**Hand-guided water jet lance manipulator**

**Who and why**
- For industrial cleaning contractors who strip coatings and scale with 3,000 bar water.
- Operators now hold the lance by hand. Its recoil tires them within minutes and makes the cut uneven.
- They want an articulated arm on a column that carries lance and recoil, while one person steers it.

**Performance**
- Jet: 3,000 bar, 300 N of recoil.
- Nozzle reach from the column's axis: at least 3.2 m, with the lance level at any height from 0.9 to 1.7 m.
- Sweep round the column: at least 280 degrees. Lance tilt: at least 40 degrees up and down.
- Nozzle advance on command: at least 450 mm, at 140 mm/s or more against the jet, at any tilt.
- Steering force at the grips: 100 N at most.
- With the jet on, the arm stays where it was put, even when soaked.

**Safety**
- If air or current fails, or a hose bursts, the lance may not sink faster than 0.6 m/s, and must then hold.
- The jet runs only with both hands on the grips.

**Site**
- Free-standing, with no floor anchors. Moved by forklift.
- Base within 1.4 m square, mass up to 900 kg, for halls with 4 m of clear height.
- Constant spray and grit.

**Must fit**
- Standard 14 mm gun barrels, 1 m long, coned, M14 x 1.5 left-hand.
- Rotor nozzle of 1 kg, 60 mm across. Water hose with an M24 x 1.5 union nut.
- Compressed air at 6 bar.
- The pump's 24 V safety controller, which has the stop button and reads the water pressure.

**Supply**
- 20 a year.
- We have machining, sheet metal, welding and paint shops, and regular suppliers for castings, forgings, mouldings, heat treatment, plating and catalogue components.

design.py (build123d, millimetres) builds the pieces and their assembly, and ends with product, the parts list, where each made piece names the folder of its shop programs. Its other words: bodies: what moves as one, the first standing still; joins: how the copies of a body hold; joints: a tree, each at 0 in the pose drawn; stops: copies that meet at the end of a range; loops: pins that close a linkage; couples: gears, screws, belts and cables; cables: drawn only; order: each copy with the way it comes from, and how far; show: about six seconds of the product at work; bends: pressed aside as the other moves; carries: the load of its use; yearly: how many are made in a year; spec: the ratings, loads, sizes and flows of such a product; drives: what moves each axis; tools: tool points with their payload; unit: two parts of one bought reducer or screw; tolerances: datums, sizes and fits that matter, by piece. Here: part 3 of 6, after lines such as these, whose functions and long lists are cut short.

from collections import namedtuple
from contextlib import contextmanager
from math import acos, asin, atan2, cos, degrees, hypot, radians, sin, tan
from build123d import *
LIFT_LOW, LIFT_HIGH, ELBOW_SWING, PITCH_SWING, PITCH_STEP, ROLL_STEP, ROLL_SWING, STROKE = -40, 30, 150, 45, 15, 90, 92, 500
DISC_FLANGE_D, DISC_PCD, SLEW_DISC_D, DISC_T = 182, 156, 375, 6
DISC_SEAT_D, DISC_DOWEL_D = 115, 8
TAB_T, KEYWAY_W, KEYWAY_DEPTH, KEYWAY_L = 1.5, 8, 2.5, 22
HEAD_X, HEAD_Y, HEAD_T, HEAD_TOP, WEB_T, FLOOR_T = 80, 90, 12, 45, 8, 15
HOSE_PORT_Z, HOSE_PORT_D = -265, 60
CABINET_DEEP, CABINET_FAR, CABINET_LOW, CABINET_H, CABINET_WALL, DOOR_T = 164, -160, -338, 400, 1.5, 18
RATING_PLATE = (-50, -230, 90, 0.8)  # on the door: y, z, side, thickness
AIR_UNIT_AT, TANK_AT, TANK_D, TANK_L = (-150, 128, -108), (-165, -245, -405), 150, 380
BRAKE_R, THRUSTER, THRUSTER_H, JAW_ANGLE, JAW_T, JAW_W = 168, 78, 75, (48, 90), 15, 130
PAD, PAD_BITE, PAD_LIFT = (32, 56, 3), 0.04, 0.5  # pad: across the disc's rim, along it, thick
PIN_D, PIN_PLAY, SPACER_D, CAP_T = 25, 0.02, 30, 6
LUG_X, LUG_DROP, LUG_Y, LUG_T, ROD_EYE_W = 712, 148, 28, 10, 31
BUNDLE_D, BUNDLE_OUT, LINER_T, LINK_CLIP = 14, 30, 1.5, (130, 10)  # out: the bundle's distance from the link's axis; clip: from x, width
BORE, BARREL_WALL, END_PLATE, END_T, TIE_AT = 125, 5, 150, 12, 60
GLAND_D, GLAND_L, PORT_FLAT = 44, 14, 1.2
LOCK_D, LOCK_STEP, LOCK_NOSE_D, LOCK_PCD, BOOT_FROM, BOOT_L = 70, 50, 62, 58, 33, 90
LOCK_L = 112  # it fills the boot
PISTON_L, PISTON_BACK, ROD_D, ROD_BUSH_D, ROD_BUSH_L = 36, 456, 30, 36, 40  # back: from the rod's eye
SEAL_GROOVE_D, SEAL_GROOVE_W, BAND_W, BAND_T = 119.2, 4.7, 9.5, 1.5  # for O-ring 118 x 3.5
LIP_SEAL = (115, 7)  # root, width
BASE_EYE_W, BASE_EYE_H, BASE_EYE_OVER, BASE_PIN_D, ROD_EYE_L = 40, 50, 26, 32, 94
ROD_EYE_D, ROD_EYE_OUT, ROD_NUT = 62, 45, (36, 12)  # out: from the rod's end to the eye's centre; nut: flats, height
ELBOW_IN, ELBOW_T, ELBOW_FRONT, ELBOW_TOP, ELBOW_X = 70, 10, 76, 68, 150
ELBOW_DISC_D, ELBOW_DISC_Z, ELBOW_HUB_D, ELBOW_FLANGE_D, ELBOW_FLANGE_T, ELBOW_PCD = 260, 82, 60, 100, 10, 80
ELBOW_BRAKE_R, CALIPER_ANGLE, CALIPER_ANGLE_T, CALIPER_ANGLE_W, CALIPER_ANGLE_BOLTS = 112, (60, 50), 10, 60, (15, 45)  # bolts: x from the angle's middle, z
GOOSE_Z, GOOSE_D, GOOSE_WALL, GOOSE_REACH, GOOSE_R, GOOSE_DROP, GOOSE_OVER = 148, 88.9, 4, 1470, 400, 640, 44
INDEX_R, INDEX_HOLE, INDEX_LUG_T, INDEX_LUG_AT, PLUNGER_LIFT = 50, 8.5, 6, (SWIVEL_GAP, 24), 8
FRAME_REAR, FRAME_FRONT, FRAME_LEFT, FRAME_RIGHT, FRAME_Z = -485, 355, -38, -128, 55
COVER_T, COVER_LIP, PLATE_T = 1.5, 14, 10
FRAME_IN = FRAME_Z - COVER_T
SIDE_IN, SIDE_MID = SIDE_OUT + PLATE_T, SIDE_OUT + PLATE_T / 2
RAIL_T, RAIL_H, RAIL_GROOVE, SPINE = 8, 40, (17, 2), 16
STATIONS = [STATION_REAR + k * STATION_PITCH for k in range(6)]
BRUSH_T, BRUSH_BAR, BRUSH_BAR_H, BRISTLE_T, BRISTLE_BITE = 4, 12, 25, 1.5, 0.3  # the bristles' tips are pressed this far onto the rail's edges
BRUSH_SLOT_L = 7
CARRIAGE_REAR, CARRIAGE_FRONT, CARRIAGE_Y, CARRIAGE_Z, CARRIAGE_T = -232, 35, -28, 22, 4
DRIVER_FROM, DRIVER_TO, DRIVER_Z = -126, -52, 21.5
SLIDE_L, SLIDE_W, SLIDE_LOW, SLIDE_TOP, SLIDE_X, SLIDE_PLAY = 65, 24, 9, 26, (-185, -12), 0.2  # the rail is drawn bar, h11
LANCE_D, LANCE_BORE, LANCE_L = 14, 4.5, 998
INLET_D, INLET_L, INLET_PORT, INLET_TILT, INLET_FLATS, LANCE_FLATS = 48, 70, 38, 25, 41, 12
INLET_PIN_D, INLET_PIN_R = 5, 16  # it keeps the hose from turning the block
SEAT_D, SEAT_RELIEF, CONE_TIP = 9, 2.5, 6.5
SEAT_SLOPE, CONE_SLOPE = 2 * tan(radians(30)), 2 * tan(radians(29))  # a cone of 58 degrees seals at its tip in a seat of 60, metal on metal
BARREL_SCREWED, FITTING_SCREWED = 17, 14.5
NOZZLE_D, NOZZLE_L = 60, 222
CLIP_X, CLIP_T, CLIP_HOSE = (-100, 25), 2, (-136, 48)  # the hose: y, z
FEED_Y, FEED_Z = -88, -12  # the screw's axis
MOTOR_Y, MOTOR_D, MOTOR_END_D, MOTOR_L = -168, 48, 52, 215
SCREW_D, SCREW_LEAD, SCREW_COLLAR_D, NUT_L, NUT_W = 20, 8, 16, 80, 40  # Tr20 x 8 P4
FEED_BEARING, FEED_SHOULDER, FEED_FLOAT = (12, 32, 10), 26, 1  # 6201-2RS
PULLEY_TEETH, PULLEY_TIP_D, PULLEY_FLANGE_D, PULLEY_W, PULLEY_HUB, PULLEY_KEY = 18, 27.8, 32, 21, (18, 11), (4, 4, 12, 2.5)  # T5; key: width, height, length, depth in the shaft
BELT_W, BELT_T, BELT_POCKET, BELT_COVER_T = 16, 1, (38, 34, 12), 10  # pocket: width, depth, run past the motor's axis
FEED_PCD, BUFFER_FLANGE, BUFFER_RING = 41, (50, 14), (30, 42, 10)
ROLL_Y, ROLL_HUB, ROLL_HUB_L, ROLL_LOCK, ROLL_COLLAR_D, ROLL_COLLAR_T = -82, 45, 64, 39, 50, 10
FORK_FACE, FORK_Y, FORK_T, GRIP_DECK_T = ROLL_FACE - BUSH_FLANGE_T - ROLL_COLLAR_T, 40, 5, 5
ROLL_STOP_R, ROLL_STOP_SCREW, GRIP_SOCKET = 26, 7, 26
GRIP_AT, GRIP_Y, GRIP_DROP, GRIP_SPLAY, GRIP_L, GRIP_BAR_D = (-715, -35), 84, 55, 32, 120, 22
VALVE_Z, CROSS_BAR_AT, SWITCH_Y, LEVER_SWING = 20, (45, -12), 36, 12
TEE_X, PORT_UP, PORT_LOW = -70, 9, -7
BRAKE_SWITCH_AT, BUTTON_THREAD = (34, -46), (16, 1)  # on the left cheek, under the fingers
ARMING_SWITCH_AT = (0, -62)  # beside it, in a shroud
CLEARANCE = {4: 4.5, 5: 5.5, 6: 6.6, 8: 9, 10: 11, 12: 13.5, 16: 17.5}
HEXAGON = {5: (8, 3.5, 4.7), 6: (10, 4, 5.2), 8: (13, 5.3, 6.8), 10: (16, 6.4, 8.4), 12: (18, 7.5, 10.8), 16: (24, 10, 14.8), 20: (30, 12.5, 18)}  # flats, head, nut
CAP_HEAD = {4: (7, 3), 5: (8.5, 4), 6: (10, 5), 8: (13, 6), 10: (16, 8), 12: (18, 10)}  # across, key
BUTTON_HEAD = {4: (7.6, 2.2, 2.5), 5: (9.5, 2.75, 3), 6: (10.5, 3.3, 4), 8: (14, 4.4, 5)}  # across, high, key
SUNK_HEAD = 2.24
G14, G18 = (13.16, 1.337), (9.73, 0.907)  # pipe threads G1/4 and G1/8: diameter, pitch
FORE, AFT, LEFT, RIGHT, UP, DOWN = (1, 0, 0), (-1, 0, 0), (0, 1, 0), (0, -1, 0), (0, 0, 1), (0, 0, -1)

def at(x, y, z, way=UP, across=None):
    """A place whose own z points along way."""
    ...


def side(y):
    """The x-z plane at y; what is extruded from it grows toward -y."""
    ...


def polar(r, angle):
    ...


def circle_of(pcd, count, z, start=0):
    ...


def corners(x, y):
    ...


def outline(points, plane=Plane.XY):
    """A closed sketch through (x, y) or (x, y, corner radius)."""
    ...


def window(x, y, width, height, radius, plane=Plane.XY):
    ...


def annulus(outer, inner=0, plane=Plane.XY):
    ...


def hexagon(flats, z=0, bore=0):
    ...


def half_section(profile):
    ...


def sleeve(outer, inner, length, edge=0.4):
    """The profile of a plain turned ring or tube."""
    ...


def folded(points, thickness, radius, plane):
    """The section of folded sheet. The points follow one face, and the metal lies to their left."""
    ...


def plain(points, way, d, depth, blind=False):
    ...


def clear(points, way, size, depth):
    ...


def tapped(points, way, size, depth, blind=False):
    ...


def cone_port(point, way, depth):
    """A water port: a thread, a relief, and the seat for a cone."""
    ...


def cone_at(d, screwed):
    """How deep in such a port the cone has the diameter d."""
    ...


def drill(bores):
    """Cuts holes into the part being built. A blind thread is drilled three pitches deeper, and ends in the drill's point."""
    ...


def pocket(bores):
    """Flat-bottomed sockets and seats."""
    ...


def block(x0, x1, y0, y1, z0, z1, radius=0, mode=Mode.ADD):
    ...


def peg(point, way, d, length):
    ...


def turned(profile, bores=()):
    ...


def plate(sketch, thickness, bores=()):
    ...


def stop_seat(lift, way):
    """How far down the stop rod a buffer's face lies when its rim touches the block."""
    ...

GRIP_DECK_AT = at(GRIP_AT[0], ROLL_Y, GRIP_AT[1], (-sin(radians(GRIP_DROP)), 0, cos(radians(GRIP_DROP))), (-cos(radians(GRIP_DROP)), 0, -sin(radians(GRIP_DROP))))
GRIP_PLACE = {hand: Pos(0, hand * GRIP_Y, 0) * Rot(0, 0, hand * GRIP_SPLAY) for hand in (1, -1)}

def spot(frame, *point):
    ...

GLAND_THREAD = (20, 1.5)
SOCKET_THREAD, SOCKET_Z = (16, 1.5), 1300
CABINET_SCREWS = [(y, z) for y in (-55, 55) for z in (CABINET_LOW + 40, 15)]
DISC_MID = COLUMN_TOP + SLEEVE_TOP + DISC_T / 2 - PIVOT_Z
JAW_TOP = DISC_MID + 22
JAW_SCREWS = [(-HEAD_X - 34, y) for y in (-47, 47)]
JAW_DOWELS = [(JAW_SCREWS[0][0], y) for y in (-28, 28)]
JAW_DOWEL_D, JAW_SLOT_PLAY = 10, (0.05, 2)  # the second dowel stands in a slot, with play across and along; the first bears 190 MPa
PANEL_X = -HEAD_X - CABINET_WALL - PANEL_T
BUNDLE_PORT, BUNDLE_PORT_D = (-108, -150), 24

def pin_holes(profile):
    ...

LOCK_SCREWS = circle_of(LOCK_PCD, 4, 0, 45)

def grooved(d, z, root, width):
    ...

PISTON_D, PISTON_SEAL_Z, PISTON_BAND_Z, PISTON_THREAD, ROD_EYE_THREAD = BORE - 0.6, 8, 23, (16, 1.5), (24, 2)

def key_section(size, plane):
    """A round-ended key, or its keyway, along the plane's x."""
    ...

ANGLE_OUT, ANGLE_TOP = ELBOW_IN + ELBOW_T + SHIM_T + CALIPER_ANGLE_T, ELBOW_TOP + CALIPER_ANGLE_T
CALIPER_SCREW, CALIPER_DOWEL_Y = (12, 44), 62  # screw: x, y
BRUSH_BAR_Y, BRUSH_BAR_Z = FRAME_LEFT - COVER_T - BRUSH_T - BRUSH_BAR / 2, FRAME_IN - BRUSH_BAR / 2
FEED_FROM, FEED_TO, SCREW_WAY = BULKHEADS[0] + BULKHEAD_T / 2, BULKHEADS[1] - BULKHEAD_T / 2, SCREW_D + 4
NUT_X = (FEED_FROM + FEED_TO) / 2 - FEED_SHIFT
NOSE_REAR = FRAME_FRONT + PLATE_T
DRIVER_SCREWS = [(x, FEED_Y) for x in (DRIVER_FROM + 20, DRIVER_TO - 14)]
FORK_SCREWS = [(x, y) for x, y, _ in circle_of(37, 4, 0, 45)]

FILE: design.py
def on_deck(x, z, radius=0):
    """A point of the grip deck, in the lance module's x-z plane."""
    point = spot(GRIP_DECK_AT, x, 0, z)
    return point[0], point[2], radius


DECK_UNDER, DECK_FRONT = -VALVE_Z - GRIP_DECK_T, TEE_X - 10
CROSS_BAR = [(0, 0), (18, 0, 0.5), (18, 2 * (FORK_Y - FORK_T), 0.5), (0, 2 * (FORK_Y - FORK_T))]
FORK_HOLES = clear([(FORK_FACE, ROLL_Y + y, z) for z, y in FORK_SCREWS], AFT, 6, FORK_T)
BUTTON_HOLES = tapped([spot(GRIP_DECK_AT, x, -FORK_Y, z) for x, z in (BRAKE_SWITCH_AT, ARMING_SWITCH_AT)], RIGHT, BUTTON_THREAD, FORK_T)


def fork_half(way):
    """Too deep a U for the brake, so it is two halves, welded down the web"""
    flat, half, rear, low = FORK_FACE - 28, 32, -790, -130
    rim = [(FORK_FACE, ROLL_Y), (FORK_FACE, ROLL_Y + way * FORK_Y), (rear, ROLL_Y + way * FORK_Y)]
    with BuildPart() as fork:
        extrude(folded(rim[::way], FORK_T, 2 * FORK_T, Plane.XY.offset(low)), half - low)
        extrude(outline([(FORK_FACE, half), (flat, half, 8), on_deck(DECK_FRONT, DECK_UNDER), on_deck(29, DECK_UNDER), on_deck(29, 5, 10), on_deck(63, 5, 12), on_deck(63, -34, 14),
                         on_deck(22, -92, 14), (flat, -half, 8), (FORK_FACE, -half)], side(ROLL_Y + FORK_Y)), 2 * FORK_Y, mode=Mode.INTERSECT)
        x, z, _ = on_deck(*CROSS_BAR_AT)
        drill(FORK_HOLES + clear([(x, ROLL_Y + FORK_Y, z)], RIGHT, 8, 2 * FORK_Y) + BUTTON_HOLES * (way > 0))
    return fork.part


def make_right_fork_half():
    return fork_half(-1)


def make_left_fork_half():
    return fork_half(1)


def make_cross_bar():
    return turned(CROSS_BAR, pin_holes(CROSS_BAR))


VALVE_SCREWS = [(x, y) for x in (-50, -27) for y in (-11.5, 11.5)]  # 300 N on a grip put 0.5 kN on each M6, which grips with 1
SWITCH_SCREWS = [(-46, 0), (-14, 0)]
GRIP_DECK_HOLES = tapped([(TEE_X, 0, -VALVE_Z)], DOWN, 6, GRIP_DECK_T)


def on_grips(points, inboard=0):
    """Points beside both grips, in the deck's frame."""
    return [spot(place, x, y - hand * inboard, DECK_UNDER) for hand, place in GRIP_PLACE.items() for x, y in points]


def make_grip_deck():
    half = [(DECK_FRONT, 40, 8), (-62, 70, 8), (-27, 91, 5), (-7, 59, 3), (7, 68, 8), (25, 38, 6), (25, 18, 4), (-34, 18, 8)]
    with BuildPart() as deck:
        extrude(outline(half + [(x, -y, r) for x, y, r in half[::-1]], Plane.XY.offset(DECK_UNDER)), GRIP_DECK_T)
        drill(clear(on_grips(VALVE_SCREWS), UP, 6, GRIP_DECK_T) + clear(on_grips(SWITCH_SCREWS, SWITCH_Y), UP, 4, GRIP_DECK_T) + GRIP_DECK_HOLES)
    return deck.part


GRIP_BAR = [(0, -GRIP_SOCKET), (GRIP_BAR_D - 0.05, -GRIP_SOCKET, 1), (GRIP_BAR_D - 0.05, GRIP_L - 8, 1.5), (0, GRIP_L - 8)]
GRIP_BAR_HOLES = tapped([(0, GRIP_BAR_D / 2, -GRIP_SOCKET / 2)], RIGHT, 6, GRIP_BAR_D)


def make_grip_bar():
    return turned(GRIP_BAR, GRIP_BAR_HOLES)


# ================================================================ Standard parts
def make_screw(kind, size, length):
    """The origin is where the head bears; the shank points down."""
    with BuildPart() as screw:
        shank = [(0, -length), (size, -length, 0.1 * size if size < 6 else 0.6)]
        if kind == "Hex bolt":
            revolve(half_section(shank + [(size, 0), (0, 0)]), Axis.Z)
            extrude(hexagon(HEXAGON[size][0]), HEXAGON[size][1])
        else:
            if kind == "Cap screw":
                (across, key), top = CAP_HEAD[size], size
                head = [(size, 0), (across, 0), (across, top, 0.1 * size)]
            elif kind == "Button screw":
                across, top, key = BUTTON_HEAD[size]
                head = [(size, 0), (across, 0), (across, 0.2 * top), (0.84 * across, 0.65 * top), (0.55 * across, top)]
            else:
                top, key = 0, round(0.63 * size)
                head = [(size, (1 - SUNK_HEAD) * size / 2), (SUNK_HEAD * size, 0)]
            revolve(half_section(shank + head + [(0, top)]), Axis.Z)
            extrude(hexagon(key, top), -0.38 * size, mode=Mode.SUBTRACT)
    return screw.part


def make_nut(size, thin=False, nylon=False):
    flats, _, height = HEXAGON[size]
    with BuildPart() as nut:
        extrude(hexagon(flats, 0, size), size / 2 if thin else height)
        if nylon:
            revolve(half_section([(size, height), (0.94 * flats, height), (0.8 * flats, height + 0.3 * size), (size, height + 0.3 * size)]), Axis.Z)
    return nut.part

def make_ring(inner, outer, thickness):
    return plate(annulus(outer, inner), thickness)


def make_rod(size, length):
    return turned([(0, -length), (size, -length, 0.6), (size, 0), (0, 0)])


def make_dowel(d, length):
    return turned([(0, 0), (d, 0, 0.5), (d, length, 0.5), (0, length)])


def make_o_ring():
    with BuildPart() as ring:
        Torus((118 + 3.5) / 2, 3.5 / 2)
    return ring.part


def make_lip_seal():
    """Its two lips open toward the air, at -z."""
    root, half = LIP_SEAL[0], LIP_SEAL[1] / 2
    return turned([(root - 0.4, -half), (root + 2, -half), (root + 4, 0), (BORE - 4, 0), (BORE - 1.6, -half), (BORE + 0.8, -half), (BORE - 0.6, 0), (BORE - 0.6, half), (root, half)])


DISC_SPRING_T, DISC_SPRING_H, DISC_SPRINGS = 2, 2.3, 4  # 3.1 when free, so 5.6 kN; in series they have 3.2 of travel, and 0.5 of wear costs 14%


def race(bearing):
    return bearing[0] + 0.315 * (bearing[1] - bearing[0])


def raceway(bearing, play):
    d, width = race(bearing) + play, bearing[2]
    return [(d, 0), *grooved(d, width / 2, d + 0.4 * (bearing[1] - bearing[0]), 0.6 * width + play), (d, width)]


def make_inner_ring(bearing):
    return turned([(bearing[0], 0, 0.6), *raceway(bearing, 0), (bearing[0], bearing[2], 0.6)])


def make_outer_ring(bearing):
    return turned([(bearing[1], 0, 0.6), *raceway(bearing, 0.04), (bearing[1], bearing[2], 0.6)])


def make_ball_bearing(bearing, inner):
    bore, outer, width = bearing
    return turned(sleeve(race(bearing), bore, width, 0.3) if inner else sleeve(outer, race(bearing) + 0.6, width, 0.3))


def make_disc_spring():
    return turned([(20.4, DISC_SPRING_H - DISC_SPRING_T), (40, 0), (40, DISC_SPRING_T), (20.4, DISC_SPRING_H)])


def make_guide_band():
    with BuildPart() as band:
        extrude(annulus(BORE - 0.06, BORE - 2 * BAND_T), BAND_W)
        block(0, BORE, -1, 1, 0, BAND_W, mode=Mode.SUBTRACT)
    return band.part


def make_cup(bearing):
    """The outer ring of a tapered roller bearing, on its back face."""
    return turned([(bearing.outer - 14, 0), (bearing.outer, 0, 0.8), (bearing.outer, bearing.cup, 0.3), (bearing.outer - 5.5, bearing.cup)])


def make_cone(bearing):
    """Its inner ring, with the rollers."""
    return turned([(bearing.bore, 0.5), (bearing.outer - 14, 0.5), (bearing.outer - 5.7, bearing.cup), (bearing.outer - 16, bearing.cup + 1), (bearing.outer - 16, bearing.width), (bearing.bore, bearing.width, 1)])


def make_lock_nut(bearing):
    with BuildPart() as nut:
        with BuildSketch():
            Circle(bearing.bore / 2 + 10)
            Circle(bearing.bore / 2, mode=Mode.SUBTRACT)
            with PolarLocations(bearing.bore / 2 + 10, 4):
                Rectangle(6, 7, mode=Mode.SUBTRACT)
        extrude(amount=12)
    return nut.part


def make_tab_washer(bearing):
    with BuildPart() as washer:
        with BuildSketch():
            Circle(bearing.bore / 2 + 7)
            with PolarLocations(bearing.bore / 2 + 8, 13):
                Rectangle(7, 6)
            Circle(bearing.bore / 2 + 0.1, mode=Mode.SUBTRACT)
            with Locations((bearing.bore / 2, 0)):
                Rectangle(2 * KEYWAY_DEPTH - 0.6, KEYWAY_W - 0.6)
        extrude(amount=TAB_T)
    return washer.part


def make_grease_nipple():
    with BuildPart() as nipple:
        revolve(half_section([(0, -5.5), (6, -5.5, 0.5), (6, 0), (4.5, 0), (4.5, 7), (6.5, 8.5), (4, 11), (0, 11)]), Axis.Z)
        extrude(hexagon(7), 3)
    return nipple.part


def make_levelling_foot():
    with BuildPart() as foot:
        revolve(half_section([(0, 0), (76, 0, 1), (76, 6, 1), (34, 14), (20, 14), (20, 150, 1), (0, 150)]), Axis.Z)
        extrude(hexagon(22, 14), 10)
    return foot.part


def make_grommet(hole, bore, length):
    """Its barrel is squeezed into the hole."""
    return turned([(bore, -length), (hole + 0.5, -length, 0.8), (hole + 0.5, 0), (hole + 6, 0), (hole + 6, 3, 1), (bore, 3)])


def make_hose_gland():
    with BuildPart() as gland:
        revolve(half_section([(10, -8), (GLAND_THREAD[0], -8, 0.8), (GLAND_THREAD[0], 8), (23, 8), (23, 20, 4), (10, 20)]), Axis.Z)
        extrude(hexagon(24, 0, 10), 4)
    return gland.part


SOCKET_PORT = (0, 0, -12), DOWN, 6


def make_control_socket():
    with BuildPart() as socket:
        revolve(half_section([(0, -12), (SOCKET_THREAD[0], -12, 0.8), (SOCKET_THREAD[0], 4), (12, 4), (12, 16, 0.6), (10, 16), (10, 8), (0, 8)]), Axis.Z)
        extrude(hexagon(19), 4)
        ports([SOCKET_PORT])
    return socket.part


def make_rod_eye(bore, outer, width, length, thread, shank, hole_deep):
    """A rod end: its bore along y, its shank down z."""
    neck = (shank + thread) / 2 + 2
    with BuildPart() as eye:
        extrude(annulus(outer, 0, side(0.36 * width)), 0.72 * width)
        extrude(annulus(bore + 7, 0, side(width / 2)), width)
        revolve(half_section([(0, -length), (shank, -length, 1), (shank, 14 - length), (neck, 17 - length), (neck, hole_deep + 4 - length), (0.6 * width, -outer / 3), (0, -outer / 3)]), Axis.Z)
        pocket(plain([(0, width / 2, 0)], RIGHT, bore, width) + plain([(0, 0, -length)], UP, thread, hole_deep))
    return eye.part


def make_cylinder_rod_eye():
    """Its male shank leaves the rod plain as far as the lock reaches."""
    with BuildPart() as eye:
        extrude(annulus(ROD_EYE_D, 0, side(0.36 * ROD_EYE_W)), 0.72 * ROD_EYE_W)
        extrude(annulus(PIN_D + 7, 0, side(ROD_EYE_W / 2)), ROD_EYE_W)
        revolve(half_section([(0, -ROD_EYE_L), (ROD_EYE_THREAD[0], -ROD_EYE_L, 1.5), (ROD_EYE_THREAD[0], -ROD_EYE_D / 2), (0.6 * ROD_EYE_W, -ROD_EYE_D / 3), (0, -ROD_EYE_D / 3)]), Axis.Z)
        pocket(plain([(0, ROD_EYE_W / 2, 0)], RIGHT, PIN_D, ROD_EYE_W))
    return eye.part


def make_rod_nut():
    return plate(hexagon(ROD_NUT[0], 0, ROD_EYE_THREAD[0]), ROD_NUT[1])


STOP_EYE_L = 64
STOP_LOW, STOP_HIGH = stop_seat(LIFT_LOW, -1), stop_seat(LIFT_HIGH, 1)


# ================================================================ Bought units of the carrier
def ports(sockets):
    """Push-in sockets (mouth, way out, tube) on the part being built."""
    for mouth, way, d in sockets:
        peg(mouth, tuple(-v for v in way), d + 4, 10)
        pocket(plain([mouth], tuple(-v for v in way), d, 2))


STUD_L = {G14: 7, G18: 4.8}


def elbow_fitting(thread, tube, height, pilots=()):
    """Its stud points down z, its socket along x."""
    stud = STUD_L[thread]
    with BuildPart() as fitting:
        peg((0, 0, -stud), UP, thread[0], stud)
        extrude(hexagon(tube + 4), 4)
        revolve(half_section([(0, 4), (tube + 5, 4), (tube + 5, height + tube / 2 + 2.5, 2), (0, height + tube / 2 + 2.5)]), Axis.Z)
        peg((0, 0, height), FORE, tube + 3, 1.6 * tube)
        ports([(elbow_mouth(tube, height), FORE, tube), *pilots])
        pocket(plain([(0, 0, -stud)], UP, tube - 3, height + stud + 2) + plain([(0, 0, height)], FORE, tube - 3, 1.6 * tube + 10))
    return fitting.part


STRAIGHT_PORT = (0, 0, 16), UP, 8
BLOCKING_PORTS = [((x, 14, 20), LEFT, 4) for x in (4.5, -4.5)]  # its pilot, and a tapping on the cylinder's side


def make_straight_fitting():
    with BuildPart() as fitting:
        peg((0, 0, -STUD_L[G18]), UP, G18[0], STUD_L[G18])
        extrude(hexagon(13), 6)
        ports([STRAIGHT_PORT])
        pocket(plain([STRAIGHT_PORT[0]], DOWN, 5, 21))
    return fitting.part


def elbow_mouth(tube, height):
    return 1.6 * tube + 10, 0, height


SMALL_ELBOW, LARGE_ELBOW, BLOCKING_VALVE = (8, 10), (10, 14), (10, 24)  # tube, height


def make_vent_silencer():
    with BuildPart() as vent:
        peg((0, 0, -7), UP, G14[0], 7)
        extrude(hexagon(17), 6)
        peg((0, 0, 6), UP, 17, 24)
        peg((0, 0, 21), FORE, 14, 26)
        peg((26, 0, 21), FORE, 19, 44)
    return vent.part


# The rod lock holds 10 kN both ways. The arm's weight puts 6.1 kN on it if all air is lost, and the jet 2.3 kN at worst, with the arm right down.
LOCK_THREADS, LOCK_PORT = tapped(LOCK_SCREWS, UP, 5, 16), ((0, -LOCK_D / 2 - 8, 20), RIGHT, 4)


def make_rod_lock():
    """Drawn without its collet, springs and wiper"""
    with BuildPart() as lock:
        revolve(half_section([(GLAND_D + 0.1, 0, 0.5), (LOCK_D, 0, 0.5), (LOCK_D, LOCK_STEP), (LOCK_NOSE_D, LOCK_STEP), (LOCK_NOSE_D, LOCK_L, 1), (ROD_D + 0.2, LOCK_L), (ROD_D + 0.2, 2.5, 1), (GLAND_D + 0.1, 2.5)]), Axis.Z)
        ports([LOCK_PORT])
        pocket(LOCK_THREADS)
    return lock.part


def make_rod_boot():
    """It is stretched over the lock."""
    step, end = LOCK_STEP, BOOT_FROM + BOOT_L
    return turned([(LOCK_D - 2, BOOT_FROM), (LOCK_D + 8, BOOT_FROM, 1), (LOCK_D + 8, step + 3), (LOCK_D, step + 6), (LOCK_D, end, 1), (LOCK_NOSE_D - 2, end), (LOCK_NOSE_D - 2, step), (LOCK_D - 2, step)])


# Calipers, from the middle of the disc between their pads, x toward its axis. In each, the springs of a tandem thruster of 63 bore press with 2.1 kN,
# and levers multiply that by 6 or 7 and share it between both pads; 5 bar (3 kN) lift the pads off.
PAD_BACK = DISC_T / 2 + PAD[2]
THROAT, JAW_NOSE, JAW_OUT = PAD_BACK + PAD_LIFT, PAD[0] / 2 + 2, 17
SLEW_JAW_TOP, SLEW_BRAKE_PORT = 36, ((0, -THRUSTER / 2 - 5, 66), RIGHT, 6)
SLEW_CALIPER_THREADS = tapped([(x + BRAKE_R, y, JAW_TOP - DISC_MID) for x, y in JAW_SCREWS], DOWN, 12, JAW_TOP - DISC_MID - THROAT)
ELBOW_BRAKE_X, ELBOW_BRAKE_Z, CALIPER_EAR_T = ELBOW_X - ELBOW_BRAKE_R, ELBOW_DISC_Z + DISC_T / 2, 15
ELBOW_THRUSTER = (-48, -140, -1 - THRUSTER_H)  # it hangs behind the far side plate
ELBOW_BRAKE_PORT = (*ELBOW_THRUSTER[:2], ELBOW_THRUSTER[2] - 8), DOWN, 4


def thruster(x, y, z):
    half = THRUSTER / 2
    for low in (z, z + THRUSTER_H - 14):
        block(x - half, x + half, y - half, y + half, low, low + 14, 8)
    peg((x, y, z), UP, THRUSTER - 8, THRUSTER_H)
    for u, v in corners(half - 9, half - 9):
        peg((x + u, y + v, z), UP, 8, THRUSTER_H)


def throat(disc, radius):
    """Room for the disc and both pads."""
    pocket(plain([(radius, 0, -THROAT)], UP, disc + 6, 2 * THROAT))
    for way in (1, -1):
        pocket(plain([(0, 0, way * THROAT)], (0, 0, way), 18.1, 3) + plain([(0, 0, way * (PAD_BACK + 3))], (0, 0, way), 24.1, 3 + PAD_LIFT))


def make_brake_pad():
    with BuildPart() as pad:
        block(-PAD[0] / 2, PAD[0] / 2, -PAD[1] / 2, PAD[1] / 2, DISC_T / 2 - PAD_BITE, PAD_BACK, 5)
        revolve(half_section([(0, PAD_BACK), (18, PAD_BACK), (18, PAD_BACK + 3.5), (24, PAD_BACK + 3.5), (24, PAD_BACK + 6), (0, PAD_BACK + 6)]), Axis.Z)
    return pad.part


def make_slew_caliper():
    half, back, low, ear = THRUSTER / 2, -56, -26, BRAKE_R + JAW_SCREWS[0][0] + 13
    with BuildPart() as case:
        extrude(outline([(back + 14, low), (JAW_NOSE, low, 4), (JAW_NOSE, THROAT), (half - 1, THROAT), (half - 1, SLEW_JAW_TOP), (back, SLEW_JAW_TOP, 3), (back, 0)], side(half)), THRUSTER)
        block(half - 8, ear, 4 - JAW_W / 2, JAW_W / 2 - 4, THROAT, JAW_TOP - DISC_MID, 6)
        thruster(0, 0, SLEW_JAW_TOP)
        for x in (back + 16, half - 14):  # the levers' pins
            peg((x, -half - 2, 20), LEFT, 10, THRUSTER + 4)
        ports([SLEW_BRAKE_PORT])
        throat(SLEW_DISC_D, BRAKE_R)
        pocket(SLEW_CALIPER_THREADS + plain([(x + BRAKE_R, y, JAW_TOP - DISC_MID) for x, y in JAW_DOWELS], DOWN, JAW_DOWEL_D, JAW_TOP - DISC_MID - THROAT))
    return case.part


def make_elbow_caliper():
    half, back, foot, (x, y, z) = PAD[1] / 2 + 1, 2 - ELBOW_BRAKE_X, ANGLE_TOP - ELBOW_BRAKE_Z, ELBOW_THRUSTER
    screw_x, screw_y = CALIPER_SCREW[0] - ELBOW_BRAKE_X, CALIPER_SCREW[1]
    with BuildPart() as case:
        block(back, JAW_NOSE, -half, half, -JAW_OUT, JAW_OUT, 3)
        block(back - 2, screw_x + 9, -CALIPER_DOWEL_Y - 10, CALIPER_DOWEL_Y + 10, foot, foot + CALIPER_EAR_T, 3)
        block(x - 12, back + 1, y - 14, 11 - half, z + THRUSTER_H, JAW_OUT, 3)  # the long lever's cover
        thruster(x, y, z)
        revolve(outline([(-10, JAW_OUT), (3, JAW_OUT), (3, 58, 2), (-10, 58)], Plane.XZ), Axis((-10, 0, 0), UP))  # wear adjuster and hand release
        ports([ELBOW_BRAKE_PORT])
        throat(ELBOW_DISC_D, ELBOW_BRAKE_R)
        for way in (1, -1):
            pocket(clear([(screw_x, way * screw_y, foot)], UP, 10, CALIPER_EAR_T) + plain([(screw_x, way * CALIPER_DOWEL_Y, foot)], UP, DISC_DOWEL_D, CALIPER_EAR_T))
    return case.part


CABINET_BACK, CABINET_TOP = -HEAD_X - CABINET_DEEP, CABINET_LOW + CABINET_H
HINGE_AT, HINGE_Z = (CABINET_BACK - 0.5, HEAD_Y + 4.5), (CABINET_LOW + 70, CABINET_TOP - 110)
LOCK_AT = (CABINET_BACK - DOOR_T, CABINET_FAR + 35, CABINET_LOW + CABINET_H / 2)
AIR_UNIT_SCREWS = [(AIR_UNIT_AT[0] + 5, AIR_UNIT_AT[2] + z) for z in (-36, 36)]
TANK_SCREWS = [(TANK_AT[0] + x, TANK_AT[2] + z) for x in (-28, 28) for z in (110, 300)]
TANK_HOSES, BRAKE_HOSE_AT = [(-195, 30), (-139.5, 30)], (-BRAKE_R, -85)  # through the far wall (x, z), through the floor (x, y)
CABINET_VENTS = [(-120, -85), (-165, 5)]  # in the floor, for the valves' exhaust


def make_cabinet():
    w = CABINET_WALL
    with BuildPart() as case:
        block(CABINET_BACK, -HEAD_X, CABINET_FAR, HEAD_Y, CABINET_LOW, CABINET_TOP, 2)
        block(CABINET_BACK + w, -HEAD_X - w, CABINET_FAR + w, HEAD_Y - w, CABINET_LOW + w, CABINET_TOP - w, mode=Mode.SUBTRACT)
        block(CABINET_BACK, CABINET_BACK + w, CABINET_FAR + 14, HEAD_Y - 14, CABINET_LOW + 14, CABINET_TOP - 14, mode=Mode.SUBTRACT)
        for z in HINGE_Z:
            peg((*HINGE_AT, z), UP, 8, 20)
            peg((*HINGE_AT, z), UP, 4, 38)
            block(HINGE_AT[0] + 1, HINGE_AT[0] + 14, HEAD_Y - 0.5, HEAD_Y + 3, z, z + 20)
        pocket(clear([(-HEAD_X, y, z) for y, z in CABINET_SCREWS], AFT, 8, w) + plain([(-HEAD_X, 0, HOSE_PORT_Z)], AFT, HOSE_PORT_D, w) + plain([(-HEAD_X, *BUNDLE_PORT)], AFT, BUNDLE_PORT_D, w)
               + clear([(x, HEAD_Y, z) for x, z in AIR_UNIT_SCREWS], RIGHT, 6, w) + clear([(x, CABINET_FAR, z) for x, z in TANK_SCREWS], LEFT, 6, w)
               + plain([(x, CABINET_FAR, z) for x, z in TANK_HOSES], LEFT, 16, w) + plain([(x, y, CABINET_LOW) for x, y in (BRAKE_HOSE_AT, *CABINET_VENTS)], UP, 12, w))
    return case.part


def make_cabinet_door():
    w, face = CABINET_WALL, CABINET_BACK - DOOR_T
    with BuildPart() as door:
        block(face, CABINET_BACK - 1.5, CABINET_FAR, HEAD_Y, CABINET_LOW, CABINET_TOP, 2)
        block(face + w, CABINET_BACK, CABINET_FAR + w, HEAD_Y - w, CABINET_LOW + w, CABINET_TOP - w, mode=Mode.SUBTRACT)
        for z in HINGE_Z:
            peg((*HINGE_AT, z + 20), UP, 8, 20)
            block(HINGE_AT[0] - 14, HINGE_AT[0] - 2.5, HEAD_Y - 0.5, HEAD_Y + 3, z + 20, z + 40)
            pocket(plain([(*HINGE_AT, z + 20)], UP, 4.2, 20))
        pocket(plain([LOCK_AT], FORE, 18, w))
    return door.part


def make_rating_plate():
    y, z, size, thickness = RATING_PLATE
    return plate(window(y, z, size, size, 3, Plane.YZ.offset(CABINET_BACK - DOOR_T - thickness)), thickness)


def make_door_lock():
    with BuildPart() as lock:
        revolve(half_section([(0, -14), (18, -14), (18, -6), (26, -6), (26, -CABINET_WALL), (18, -CABINET_WALL), (18, 0), (30, 0), (30, 5, 1.5), (10, 5), (10, 30), (0, 30)]), Axis.Z)
        block(-18, 18, -4, 4, 26, 38, 3)
    return lock.part


VALVE_X, FILTER_X, AIR_ENDS = 38, -40, (70, -84)  # along the air service unit
AIR_WALL, KNOB_STEM, BOWL_THREAD = HEAD_Y - AIR_UNIT_AT[1], 12, (48, 2)


def make_air_unit():
    with BuildPart() as unit:
        block(VALVE_X - 26, VALVE_X + 26, -25, 25, -20, 20, 6)  # shut-off valve
        peg((VALVE_X, 0, -34), UP, 26, 66)
        revolve(outline([(VALVE_X, -82), (VALVE_X + 10, -82, 6), (VALVE_X + 10, -34), (VALVE_X, -34)], Plane.XZ), Axis((VALVE_X, 0, 0), UP))  # its silencer
        block(-3, 12, AIR_WALL + 6, 30, -28, 28, 2)  # spacer and wall bracket
        block(-6, 16, AIR_WALL, AIR_WALL + 8, -46, 46)
        block(FILTER_X - 37, FILTER_X + 37, -35, 35, -27, 28, 14)  # filter regulator
        revolve(outline([(FILTER_X, 28), (FILTER_X + 32, 28), (FILTER_X + 23, 48), (FILTER_X, 48)], Plane.XZ), Axis((FILTER_X, 0, 0), UP))
        extrude(window(FILTER_X, 4, 30, 30, 3, side(42)), 8)  # gauge
        pocket(plain([(FILTER_X, 42, 4)], RIGHT, 24, 1))
        peg((AIR_ENDS[1], 0, 0), FORE, 24, AIR_ENDS[0] - AIR_ENDS[1])
        peg((VALVE_X, 0, 32), UP, KNOB_STEM, 14)
        peg((FILTER_X, 0, 48), UP, KNOB_STEM, 14)
        pocket(AIR_UNIT_THREADS)
    return unit.part


AIR_UNIT_THREADS = (tapped([(x - AIR_UNIT_AT[0], AIR_WALL, z - AIR_UNIT_AT[2]) for x, z in AIR_UNIT_SCREWS], LEFT, 6, 8)
                    + tapped([(AIR_ENDS[0], 0, 0)], AFT, G14, 10) + tapped([(AIR_ENDS[1], 0, 0)], FORE, G14, 10) + tapped([(FILTER_X, 0, -27)], UP, BOWL_THREAD, 12))


def make_fluted_knob(d, height, flutes):
    with BuildPart() as knob:
        revolve(half_section([(0, 0), (d, 0, 1), (d, height, 4), (0, height)]), Axis.Z)
        with BuildSketch(Plane.XY.offset(height / 3)):
            with PolarLocations(0.56 * d, flutes):
                Circle(0.1 * d)
        extrude(amount=height, mode=Mode.SUBTRACT)
        pocket(plain([(0, 0, 0)], UP, KNOB_STEM, 15))
    return knob.part


def make_filter_bowl():
    with BuildPart() as bowl:
        revolve(outline([(0, -106), (31, -106, 14), (31, 0), (0, 0)], Plane.XZ), Axis.Z)
        with BuildSketch(Plane.XY.offset(-84)):
            with PolarLocations(31, 4, 45):
                Rectangle(8, 12)
        extrude(amount=72, mode=Mode.SUBTRACT)
        peg((0, 0, 0), UP, BOWL_THREAD[0], 10)
        pocket(plain([(0, 0, -106)], UP, G14[0], 10))
    return bowl.part


def make_bowl_drain():
    return turned([(0, -36), (14, -36, 1), (14, -20), (24, -20, 2), (24, 0), (G14[0], 0), (G14[0], 8), (0, 8)])


TANK_FACE = CABINET_FAR - TANK_AT[1]
TANK_THREADS = tapped([(x - TANK_AT[0], TANK_FACE, z - TANK_AT[2]) for x, z in TANK_SCREWS], RIGHT, 6, 10) + tapped([(0, 0, -14)], UP, G14, 10)
TANK_PORTS = [((x - TANK_AT[0], 0, TANK_L + 8), UP, 10) for x, _ in TANK_HOSES]


def make_air_tank():
    with BuildPart() as tank:
        revolve(outline([(0, 0), (TANK_D / 2, 0, 52), (TANK_D / 2, TANK_L, 36), (0, TANK_L)], Plane.XZ), Axis.Z)
        for z in (62, TANK_L - 62):  # girth seams
            revolve(half_section([(TANK_D - 2, z - 3), (TANK_D + 3, z - 3, 1), (TANK_D + 3, z + 3, 1), (TANK_D - 2, z + 3)]), Axis.Z)
        for z in {z - TANK_AT[2] for _, z in TANK_SCREWS}:
            block(-40, 40, 55, TANK_FACE, z - 12, z + 12)
        peg((0, 0, -14), UP, 24, 16)
        ports(TANK_PORTS)
        pocket(TANK_THREADS)
    return tank.part


def make_tank_drain():
    with BuildPart() as cock:
        revolve(half_section([(0, -76), (13, -76, 2), (13, -42), (9, -42), (9, -34), (17, -34), (17, 0), (G14[0], 0), (G14[0], 8), (0, 8)]), Axis.Z)
        block(-22, -6, -4, 4, -28, -14)
    return cock.part


def valve_block(size, sockets, screws=22):
    """A valve that is screwed to a plate at z = 0."""
    width, height, deep = size
    with BuildPart() as valve:
        block(-width / 2, width / 2, -height / 2, height / 2, 0, deep, 3)
        ports(sockets.values())
        bolts = [(x, 0, deep) for x in (-screws, screws)]
        pocket(plain(bolts, DOWN, 5.5, deep) + plain(bolts, DOWN, 10, deep - VALVE_FOOT))
    return valve.part


VALVE_FOOT = 8
AMPLIFIER = (64, 64, 70), {"in": ((10, -40, 50), RIGHT, 10), "out": ((0, 40, 50), LEFT, 10), "pilot": ((-20, -40, 50), RIGHT, 6), "sense": ((-20, -40, 20), RIGHT, 6)}
CHECK_VALVE = (60, 36, 60), {"in": ((38, 0, 45), FORE, 10), "out": ((-12, -26, 45), RIGHT, 10), "branch": ((12, -26, 25), RIGHT, 6)}
CYLINDER_LINES = "cylinder", "block", "lock"
BRAKE_VALVE = (64, 50, 90), {"in": ((20, 33, 25), LEFT, 6), "bundle": ((0, 33, 52), LEFT, BUNDLE_D), "brake": ((20, 33, PANEL_X + BRAKE_R), LEFT, 6), "lead": ((-22, 33, 25), LEFT, 6),
                             "pilot": ((40, 0, 50), FORE, 6), "sense": ((40, 0, 20), FORE, 6), "bleed": ((40, -14, 35), FORE, 4),
                             **{line: ((-10.5 - 8.5 * k, 33, 66), LEFT, 4) for k, line in enumerate(CYLINDER_LINES)}}
BLEED_VALVE = (58, 30, 44), {"in": ((-37, 0, 35), AFT, 4)}
BLEED_GAUGE = tapped([(0, 0, BLEED_VALVE[0][2])], DOWN, G18, 8)
DISTRIBUTOR = (46, 24, 32), {"bundle": ((0, 0, 40), UP, 14), "brake": ((0, -20, 22), RIGHT, 4), **{f"line {k}": ((31, -6 + 12 * k, 22), FORE, 4) for k in range(2)}}
FEED_VALVE = (100, 26, 30), {"in": ((-58, -7, 10), AFT, 8), "pilot out": ((58, -6, 12), FORE, 8), "pilot in": ((-58, 6, 9), AFT, 8), "motor out": ((-36, 2, 38), UP, 8), "motor in": ((-40, -21, 10), RIGHT, 8),
                             "exhaust out": ((58, 6, 23), FORE, 8), "exhaust in": ((-58, 6, 23), AFT, 8)}  # out and in: the way that the lance is fed
THROTTLE_BLOCK = (84, 44, 34), {"exhaust in": ((50, 12, 22), FORE, 8), "exhaust out": ((-50, 12, 22), AFT, 8)}
DUMP_VALVE = (44, 44, 30), {"in": ((-30, -15, 14), AFT, 8), "out": ((30, -15, 14), FORE, 8), "lead": ((-19, -14, 37), AFT, 4)}
SUPPLY_BLOCK = (40, 44, 30), {"in": ((-62, -14, 20), AFT, 8), "bar": ((-62, 14, 20), AFT, 8), "out": ((28, -15, 14), FORE, 8)}


def make_brake_valve():
    with BuildPart() as terminal:
        add(valve_block(*BRAKE_VALVE))
        for way in (1, -1):
            block(way * 2, way * 28, -50, -25, 60, 86, 3)  # solenoids: brakes and rod lock, blocking valve
            for z in (14, 40):  # pressure switches: supply, amplifier's outlet, brake line, balance
                peg((way * 15, -25, z), RIGHT, 18, 28)
    return terminal.part


def make_bleed_valve():
    _, height, deep = BLEED_VALVE[0]
    with BuildPart() as valve:
        add(valve_block(*BLEED_VALVE))
        peg((0, height / 2, deep / 2), LEFT, 8, 10)
        peg((0, height / 2 + 10, deep / 2), LEFT, 24, 12)  # its knob
        pocket(BLEED_GAUGE)
    return valve.part


def make_supply_block():
    with BuildPart() as supply:
        add(valve_block(*SUPPLY_BLOCK, 9))
        for (x, y, z), _, _ in list(SUPPLY_BLOCK[1].values())[:2]:  # quick couplings
            add(at(-20, y, z, AFT) * make_coupling(19, -x - 28))
    return supply.part


def make_dump_valve():
    with BuildPart() as valve:
        add(valve_block(*DUMP_VALVE, 9))
        block(-11, 11, -22, -6, DUMP_VALVE[0][2], 44, 2)  # solenoid
    return valve.part


TEE_PORTS = {hand: ((0, hand * 17, VALVE_Z + PORT_UP), (0, hand, 0), 8) for hand in (1, -1)} | {0: ((17, 0, VALVE_Z + PORT_UP), FORE, 8)}


def make_air_tee():
    with BuildPart() as tee:
        revolve(half_section([(0, -GRIP_DECK_T), (6, -GRIP_DECK_T, 0.5), (6, 0), (10, 0), (10, 20), (16, 20, 1), (16, 37, 2), (0, 37)]), Axis.Z)
        extrude(hexagon(13), 5)
        ports(TEE_PORTS.values())
    return tee.part


def make_inlet_valve():
    with BuildPart() as valve:
        block(-55, 55, -12, 12, -12, 12, 2)
    return valve.part


INLET_COUPLINGS = (-40, 36)


def make_coupling(d, length):
    with BuildPart() as coupling:
        extrude(hexagon(0.85 * d), 0.2 * length)
        revolve(half_section([(0, 0), (0.7 * d, 0), (0.7 * d, 0.3 * length), (d, 0.3 * length, 1), (d, 0.85 * length, 1), (0.65 * d, length), (0, length)]), Axis.Z)
    return coupling.part


CLAMP_T, CLAMP_H, CLAMP_EAR, CLAMP_BOLT, CLAMP_GAP = 4, 26, 69, 59, 2


def make_clamp_half():
    with BuildPart() as half:
        extrude(annulus(GOOSE_D + 2 * CLAMP_T, 0, Plane.XY.offset(-CLAMP_H / 2)), CLAMP_H)
        block(-CLAMP_EAR, CLAMP_EAR, 0, CLAMP_GAP + CLAMP_T, -CLAMP_H / 2, CLAMP_H / 2)
        block(-CLAMP_EAR, CLAMP_EAR, -GOOSE_D, CLAMP_GAP, -CLAMP_H / 2, CLAMP_H / 2, mode=Mode.SUBTRACT)
        pocket(plain([(0, 0, -CLAMP_H / 2)], UP, GOOSE_D, CLAMP_H) + clear([(x, 0, 0) for x in (-CLAMP_BOLT, CLAMP_BOLT)], LEFT, 8, CLAMP_GAP + CLAMP_T))
    return half.part


REGULATOR_X, REGULATOR_LUG = 85, -CLAMP_GAP - CLAMP_T
REGULATOR_PORTS = [((REGULATOR_X + x, -24, -29), RIGHT, 4) for x in (-6, 6)]
GAUGE_THREAD = tapped([(REGULATOR_X + 15, 0, -20)], AFT, G18, 8)
GAUGE_AT = at(REGULATOR_X + 15, 0, -20, FORE)


def make_pilot_regulator():
    with BuildPart() as regulator:
        block(REGULATOR_X - 15, REGULATOR_X + 15, -16, 16, -38, 8, 4)
        revolve(outline([(REGULATOR_X, 8), (REGULATOR_X + 12, 8), (REGULATOR_X + 12, 16), (REGULATOR_X + 14, 16), (REGULATOR_X + 14, 38, 3), (REGULATOR_X, 38)], Plane.XZ), Axis((REGULATOR_X, 0, 0), UP))
        block(CLAMP_BOLT - 8, REGULATOR_X, REGULATOR_LUG - 3, REGULATOR_LUG, -10, 8)
        ports(REGULATOR_PORTS)
        pocket(clear([(CLAMP_BOLT, REGULATOR_LUG, 0)], RIGHT, 8, 3) + GAUGE_THREAD)
    return regulator.part


def make_gauge():
    return turned([(0, -6), (G18[0], -6), (G18[0], 0), (14, 0), (14, 6), (42, 8, 1), (42, 28, 1), (36, 28), (36, 26), (0, 26)])


# ================================================================ Bought units of the lance module
def make_plunger_body(thread, nose, barrel, pin, lift):
    """An index plunger's body: its hexagon stands on z = 0."""
    with BuildPart() as body:
        revolve(half_section([(0, -nose), (thread, -nose, 0.8), (thread, barrel, 0.8), (0, barrel)]), Axis.Z)
        extrude(hexagon(thread + 6), 7)
        pocket(plain([(0, 0, -nose)], UP, pin + 0.06, nose + barrel) + plain([(0, 0, 0)], UP, pin + 3, 6 + lift))
    return body.part


PLUNGER_SEAT = INDEX_LUG_AT[1] + INDEX_LUG_T
PLUNGER_GAP, KNOB_NOSE, KNOB_LIFT = 2, 9, 6  # the noses end close to their holes, so that the pins work in shear


def make_index_pin():
    with BuildPart() as pin:
        revolve(half_section([(0, PLUNGER_GAP - PLUNGER_SEAT), (8, PLUNGER_GAP - PLUNGER_SEAT, 1), (8, PLUNGER_LIFT), (10.8, PLUNGER_LIFT), (10.8, PLUNGER_LIFT + 6), (8, PLUNGER_LIFT + 6), (8, 31), (14, 31), (14, 42, 1), (0, 42)]), Axis.Z)
        extrude(outline([(4, 31), (38, 30, 3), (38, 44, 3), (4, 42)], side(4.5)), 9)
    return pin.part


def make_knob_pin():
    return turned([(0, -15), (6, -15, 0.8), (6, 0), (8.8, 0), (8.8, 6), (6, 6), (6, 20), (15, 20), (15, 28), (28, 32), (28, 37, 2), (14, 40), (0, 40)])


# Feed drive. The screw, the motor and the pulleys stand along z, forward from the nose block's rear face.
SHAFT_D, PULLEY_AT = FEED_BEARING[0], FEED_BEARING[2]
JOURNAL_PRESS = 0.01  # k6 in the tail bearing's inner ring
PULLEY_FRONT = PULLEY_AT + PULLEY_HUB[1] + PULLEY_W
SHAFT_END, END_WASHER = PULLEY_FRONT - 0.5, (5.3, 15, 1.2)
SHAFT_THREAD, MOTOR_THREADS = tapped([(0, 0, SHAFT_END)], DOWN, 5, 12), tapped(circle_of(FEED_PCD, 4, 0, 45), DOWN, 4, 10)
SCREW_TAIL = FEED_FROM + FEED_FLOAT - NOSE_REAR
NUT_THREADS = tapped([(x, y, DRIVER_Z) for x, y in DRIVER_SCREWS], DOWN, 6, 10)
MOTOR_PORTS = [((0, 0, -MOTOR_L - 8), DOWN, 8), ((0, -MOTOR_END_D / 2 - 8, -11), RIGHT, 8)]


def pulley_keyway():
    return key_section(PULLEY_KEY, Plane((SHAFT_D / 2 - PULLEY_KEY[3], 0, SHAFT_END - SHAFT_THREAD[0].depth - PULLEY_KEY[2] / 2 - 0.5), x_dir=UP, z_dir=FORE))


def make_pulley_key():
    return plate(pulley_keyway(), PULLEY_KEY[1])


def keyed_shaft(profile):
    with BuildPart() as shaft:
        revolve(half_section(profile + [(SHAFT_D, SHAFT_END, 0.6), (0, SHAFT_END)]), Axis.Z)
        extrude(pulley_keyway(), PULLEY_KEY[1], mode=Mode.SUBTRACT)
        pocket(SHAFT_THREAD)
    return shaft.part


def make_feed_screw():
    """It turns at 1,500 rpm, and would whirl at 2,500. Its thread isn't drawn"""
    start, end, journal = SCREW_TAIL + FEED_BEARING[2], -PLATE_T - 2, SHAFT_D + JOURNAL_PRESS
    return keyed_shaft([(0, SCREW_TAIL), (journal, SCREW_TAIL, 0.6), (journal, start), (SCREW_COLLAR_D, start), (SCREW_COLLAR_D, start + 4), (SCREW_D, start + 4, 1), (SCREW_D, end, 1),
                        (SCREW_COLLAR_D, end), (SCREW_COLLAR_D, 0), (SHAFT_D, 0)])


def make_feed_nut():
    """The nut floats 1 mm sideways and up in its housing, so that the rail alone guides the carriage; drawn as one"""
    with BuildPart() as nut:
        block(NUT_X - NUT_L / 2, NUT_X + NUT_L / 2, FEED_Y - NUT_W / 2, FEED_Y + NUT_W / 2, FEED_Z - NUT_W / 2, DRIVER_Z, 2)
        pocket(plain([(NUT_X - NUT_L / 2, FEED_Y, FEED_Z)], FORE, SCREW_D + 0.1, NUT_L) + NUT_THREADS)
    return nut.part


def make_feed_motor():
    pilot, band = FEED_BEARING[1] - 0.05, 22
    with BuildPart() as case:
        revolve(half_section([(0, -MOTOR_L), (MOTOR_END_D, -MOTOR_L, 2), (MOTOR_END_D, band - MOTOR_L), (MOTOR_D, band - MOTOR_L), (MOTOR_D, -band), (MOTOR_END_D, -band), (MOTOR_END_D, 0, 1),
                              (pilot, 0), (pilot, PULLEY_AT - 1, 0.6), (SCREW_COLLAR_D + 0.1, PULLEY_AT - 1), (SCREW_COLLAR_D + 0.1, -10), (SCREW_D + 4.1, -10), (SCREW_D + 4.1, -30.1), (0, -30.1)]), Axis.Z)
        ports(MOTOR_PORTS)
        pocket(MOTOR_THREADS)
    return case.part


def make_motor_shaft():
    return keyed_shaft([(0, -30.05), (SCREW_D + 4, -30.05), (SCREW_D + 4, -10.05), (SCREW_COLLAR_D, -10.05), (SCREW_COLLAR_D, PULLEY_AT), (SHAFT_D, PULLEY_AT)])

def make_feed_pulley():
    (hub, start), (width, height, _, depth) = (PULLEY_HUB[0], PULLEY_AT + PULLEY_HUB[1]), PULLEY_KEY
    rim = [(PULLEY_FLANGE_D, start), (PULLEY_FLANGE_D, start + 1.5), (PULLEY_TIP_D, start + 1.5), (PULLEY_TIP_D, PULLEY_FRONT - 1.5), (PULLEY_FLANGE_D, PULLEY_FRONT - 1.5), (PULLEY_FLANGE_D, PULLEY_FRONT)]
    with BuildPart() as pulley:
        revolve(half_section([(SHAFT_D, PULLEY_AT, 0.5), (hub, PULLEY_AT), (hub, start), *rim, (SHAFT_D, PULLEY_FRONT)]), Axis.Z)
        with BuildSketch(Plane.XY.offset(start + 1.5)):
            with PolarLocations(PULLEY_TIP_D / 2, PULLEY_TEETH):
                Polygon((-1.3, -0.9), (0.2, -1.6), (0.2, 1.6), (-1.3, 0.9), align=None)
        extrude(amount=PULLEY_W - 3, mode=Mode.SUBTRACT)
        block(0, SHAFT_D / 2 - depth + height + 0.3, -width / 2, width / 2, PULLEY_AT, PULLEY_FRONT, mode=Mode.SUBTRACT)
    return pulley.part


def make_feed_belt():
    """At stall it pulls 220 N of the 340 that it may. Its teeth aren't drawn"""
    with BuildPart() as belt:
        with BuildSketch(Plane.YZ.offset(NOSE_REAR + PULLEY_FRONT - (PULLEY_W + BELT_W) / 2)):
            with Locations(((FEED_Y + MOTOR_Y) / 2, FEED_Z)):
                SlotCenterToCenter(FEED_Y - MOTOR_Y, PULLEY_TIP_D + 2 * BELT_T)
                SlotCenterToCenter(FEED_Y - MOTOR_Y, PULLEY_TIP_D, mode=Mode.SUBTRACT)
        extrude(amount=BELT_W)
    return belt.part


BRUSH_FACE, BRUSH_ROOT, BRISTLE_HELD = FRAME_LEFT - COVER_T, FRAME_Z - COVER_LIP, 3
BRISTLE_X, BRISTLE_Y = (FRAME_REAR + 2, FRAME_FRONT - 2), [BRUSH_FACE - (BRUSH_T + way * BRISTLE_T) / 2 for way in (1, -1)]


def make_brush(way):
    """Its flat back lies between the cover's lip and the brush bar, and is slotted for their screws."""
    with BuildPart() as brush:
        block(FRAME_REAR + 1, FRAME_FRONT - 1, BRUSH_FACE - BRUSH_T, BRUSH_FACE, way * BRUSH_ROOT, way * (FRAME_IN - 2))
        block(*BRISTLE_X, *BRISTLE_Y, 0, way * (BRUSH_ROOT + BRISTLE_HELD), mode=Mode.SUBTRACT)
        with BuildSketch(side(BRUSH_FACE)):
            with Locations(*[(x, way * BRUSH_BAR_Z) for x in STATIONS]):
                SlotOverall(BRUSH_SLOT_L, CLEARANCE[4])
        extrude(amount=BRUSH_T, mode=Mode.SUBTRACT)
    return brush.part


def make_bristles(way):
    """They sweep the rail's edge."""
    with BuildPart() as fill:
        block(*BRISTLE_X, *BRISTLE_Y, way * (RAIL_H / 2 - BRISTLE_BITE), way * (BRUSH_ROOT + BRISTLE_HELD))
        for x0, x1 in [(x - SLIDE_L / 2, x + SLIDE_L / 2) for x in SLIDE_X] + [(DRIVER_FROM, DRIVER_TO)] * (way > 0):
            block(x0 - 0.2, x1 + 0.2, *BRISTLE_Y, 0, way * (SLIDE_TOP + 0.2), mode=Mode.SUBTRACT)
    return fill.part


def make_hose_clip():
    y, z = CLIP_HOSE
    with BuildPart() as clip:
        extrude(outline([(SIDE_MID + 6, FRAME_Z), (SIDE_MID + 6, FRAME_Z + CLIP_T), (y - 6, FRAME_Z + CLIP_T, 5), (y - 6, z - 6, 5), (y + 6, z - 6, 5), (y + 6, FRAME_Z)], Plane.YZ.offset(-6)), 12)
        pocket(plain([(-6, y, z)], FORE, 8, 12) + clear([(0, SIDE_MID, FRAME_Z)], UP, 5, CLIP_T))
    return clip.part


# Barrel and inlet tee are rated fittings, proof-tested by their maker. Each cone seat has a weep hole, so that a leak can't load its thread.
CONE_L, BARREL_IN = (LANCE_D - CONE_TIP) / CONE_SLOPE, cone_at(CONE_TIP, BARREL_SCREWED)
LANCE_REAR, LANCE_THREADS = CARRIAGE_REAR - BARREL_IN, (42, 24)
INLET_PORTS = cone_port((0, 0, 0), UP, BARREL_SCREWED) + cone_port((0, 0, INLET_L), DOWN, FITTING_SCREWED) + cone_port((INLET_D / 2, 0, INLET_PORT), AFT, FITTING_SCREWED)


def make_lance_barrel():
    with BuildPart() as barrel:
        revolve(half_section([(LANCE_BORE, 0), (CONE_TIP, 0), (LANCE_D, CONE_L), (LANCE_D, LANCE_L - CONE_L), (CONE_TIP, LANCE_L), (LANCE_BORE, LANCE_L)]), Axis.Z)
        for z in (LANCE_THREADS[0] + 14, LANCE_L - LANCE_THREADS[1] - 14):
            for way in (1, -1):  # spanner flats
                block(-LANCE_D, LANCE_D, way * LANCE_FLATS / 2, way * LANCE_D, z - 8, z + 8, mode=Mode.SUBTRACT)
    return barrel.part


def make_inlet_block():
    weep = FITTING_SCREWED + 1.2
    with BuildPart() as inlet:
        revolve(half_section([(LANCE_BORE, 0), (INLET_D, 0, 2), (INLET_D, INLET_L, 2), (LANCE_BORE, INLET_L)]), Axis.Z)
        for way in (1, -1):  # spanner flats
            block(-INLET_D, INLET_D, way * INLET_FLATS / 2, way * INLET_D, 0, INLET_L, mode=Mode.SUBTRACT)
        peg((*polar(INLET_PIN_R, -90 - INLET_TILT), 0), DOWN, INLET_PIN_D, CARRIAGE_T)
        drill(INLET_PORTS + plain([INLET_PORTS[2].at], AFT, LANCE_BORE, INLET_D / 2, True)
              + plain([(0, INLET_D / 2, BARREL_SCREWED + 1.2), (0, INLET_D / 2, INLET_L - weep), (INLET_D / 2 - weep, INLET_D / 2, INLET_PORT)], RIGHT, 2.5, INLET_D / 2 - 5.5, True))
    return inlet.part


def make_gland_nut():
    return plate(hexagon(22, 0, LANCE_D), 12)


FITTING_STAND = 1  # the cone seats while the hexagon is still this far off the block
FITTING_IN = cone_at(CONE_TIP, FITTING_SCREWED)
CONE_NOSE = [(d, -z) for d, z in ((CONE_TIP, FITTING_IN), (11.5, FITTING_IN - (11.5 - CONE_TIP) / CONE_SLOPE), (11.5, FITTING_SCREWED - 0.5), (LANCE_D, FITTING_SCREWED - 0.5), (LANCE_D, -FITTING_STAND))]


def make_blanking_plug():
    with BuildPart() as plug:
        revolve(half_section([(0, CONE_NOSE[0][1]), *CONE_NOSE, (40, FITTING_STAND), (40, 4), (28, 4), (28, 26, 1.5), (16, 26), (16, 14), (0, 14)]), Axis.Z)
        extrude(hexagon(34, 4, 20), 14)
    return plug.part


def make_hose_adapter():
    """For a water hose with an M24 x 1.5 union nut."""
    with BuildPart() as adapter:
        revolve(half_section([(LANCE_BORE, CONE_NOSE[0][1]), *CONE_NOSE, (24, FITTING_STAND), (24, 26, 1), (LANCE_BORE, 26)]), Axis.Z)
        extrude(hexagon(27, FITTING_STAND, 20), 10)
    return adapter.part


def make_dust_cap():
    return turned([(23.9, 13), (28, 13), (28, 30, 2), (0, 30), (0, 28), (23.9, 28)])


NOZZLE_NECK, ROTOR_FROM = 22, NOZZLE_L - 60


def make_nozzle_inlet():
    with BuildPart() as inlet:
        extrude(hexagon(24), NOZZLE_NECK - 4)
        peg((0, 0, 0), UP, 22, NOZZLE_NECK + 2)
        pocket(plain([(0, 0, 0)], UP, LANCE_BORE, NOZZLE_NECK + 2))
        drill(cone_port((0, 0, 0), UP, BARREL_SCREWED))
    return inlet.part


def make_nozzle_body():
    start, seam = NOZZLE_NECK + 2, 138
    with BuildPart() as body:
        revolve(half_section([(LANCE_BORE, start), (34, start), (NOZZLE_D - 4, start + 10), (NOZZLE_D - 4, 66), (NOZZLE_D, 66, 1), *grooved(NOZZLE_D, seam, NOZZLE_D - 2, 2),
                              *grooved(NOZZLE_D, NOZZLE_L - 14, NOZZLE_D - 3, 3), (NOZZLE_D, NOZZLE_L, 2), (42.2, NOZZLE_L), (42.2, ROTOR_FROM + 12), (50.2, ROTOR_FROM + 12),
                              (50.2, ROTOR_FROM), (LANCE_BORE, ROTOR_FROM)]), Axis.Z)
        for way in (1, -1):  # spanner flats
            block(way * 25, way * 31, -20, 20, 38, 58, mode=Mode.SUBTRACT)
            block(way * 28, way * 31, -4, 4, NOZZLE_L - 32, NOZZLE_L - 14, mode=Mode.SUBTRACT)  # drain slots
    return body.part


def make_nozzle_rotor():
    with BuildPart() as rotor:
        revolve(half_section([(LANCE_BORE, ROTOR_FROM + 0.05), (50.1, ROTOR_FROM + 0.05), (50.1, ROTOR_FROM + 11.95), (42, ROTOR_FROM + 11.95), (42, NOZZLE_L + 2, 3), (0, NOZZLE_L + 2),
                              (0, NOZZLE_L - 14), (30, NOZZLE_L - 14), (30, NOZZLE_L - 19), (LANCE_BORE, NOZZLE_L - 19)]), Axis.Z)
        jets = circle_of(24, 4, NOZZLE_L + 2)  # drawn without their inserts of 0.4, which give 300 N at 3,000 bar
        pocket(plain(jets, DOWN, 3, 17) + plain(jets, DOWN, 7, 3))
    return rotor.part


VALVE_END, LEVER_AT = -3, (-12, 0, -31)
LEVER_VALVE_THREADS = tapped([(x, y, -VALVE_Z) for x, y in VALVE_SCREWS], UP, 6, 12)
GRIP_SCREW_AT = VALVE_END - GRIP_SOCKET / 2, 0, VALVE_Z
LEVER_VALVE_PORTS = [((-66, 0, z), AFT, 8) for z in (PORT_UP, PORT_LOW)]
SWITCH_THREADS = tapped([(x, y, -VALVE_Z) for x, y in SWITCH_SCREWS], UP, 4, 9) + tapped([(VALVE_END, 0, -4)], AFT, 5, 8)
SWITCH_PORT = (-40, 0, 20), UP, 5
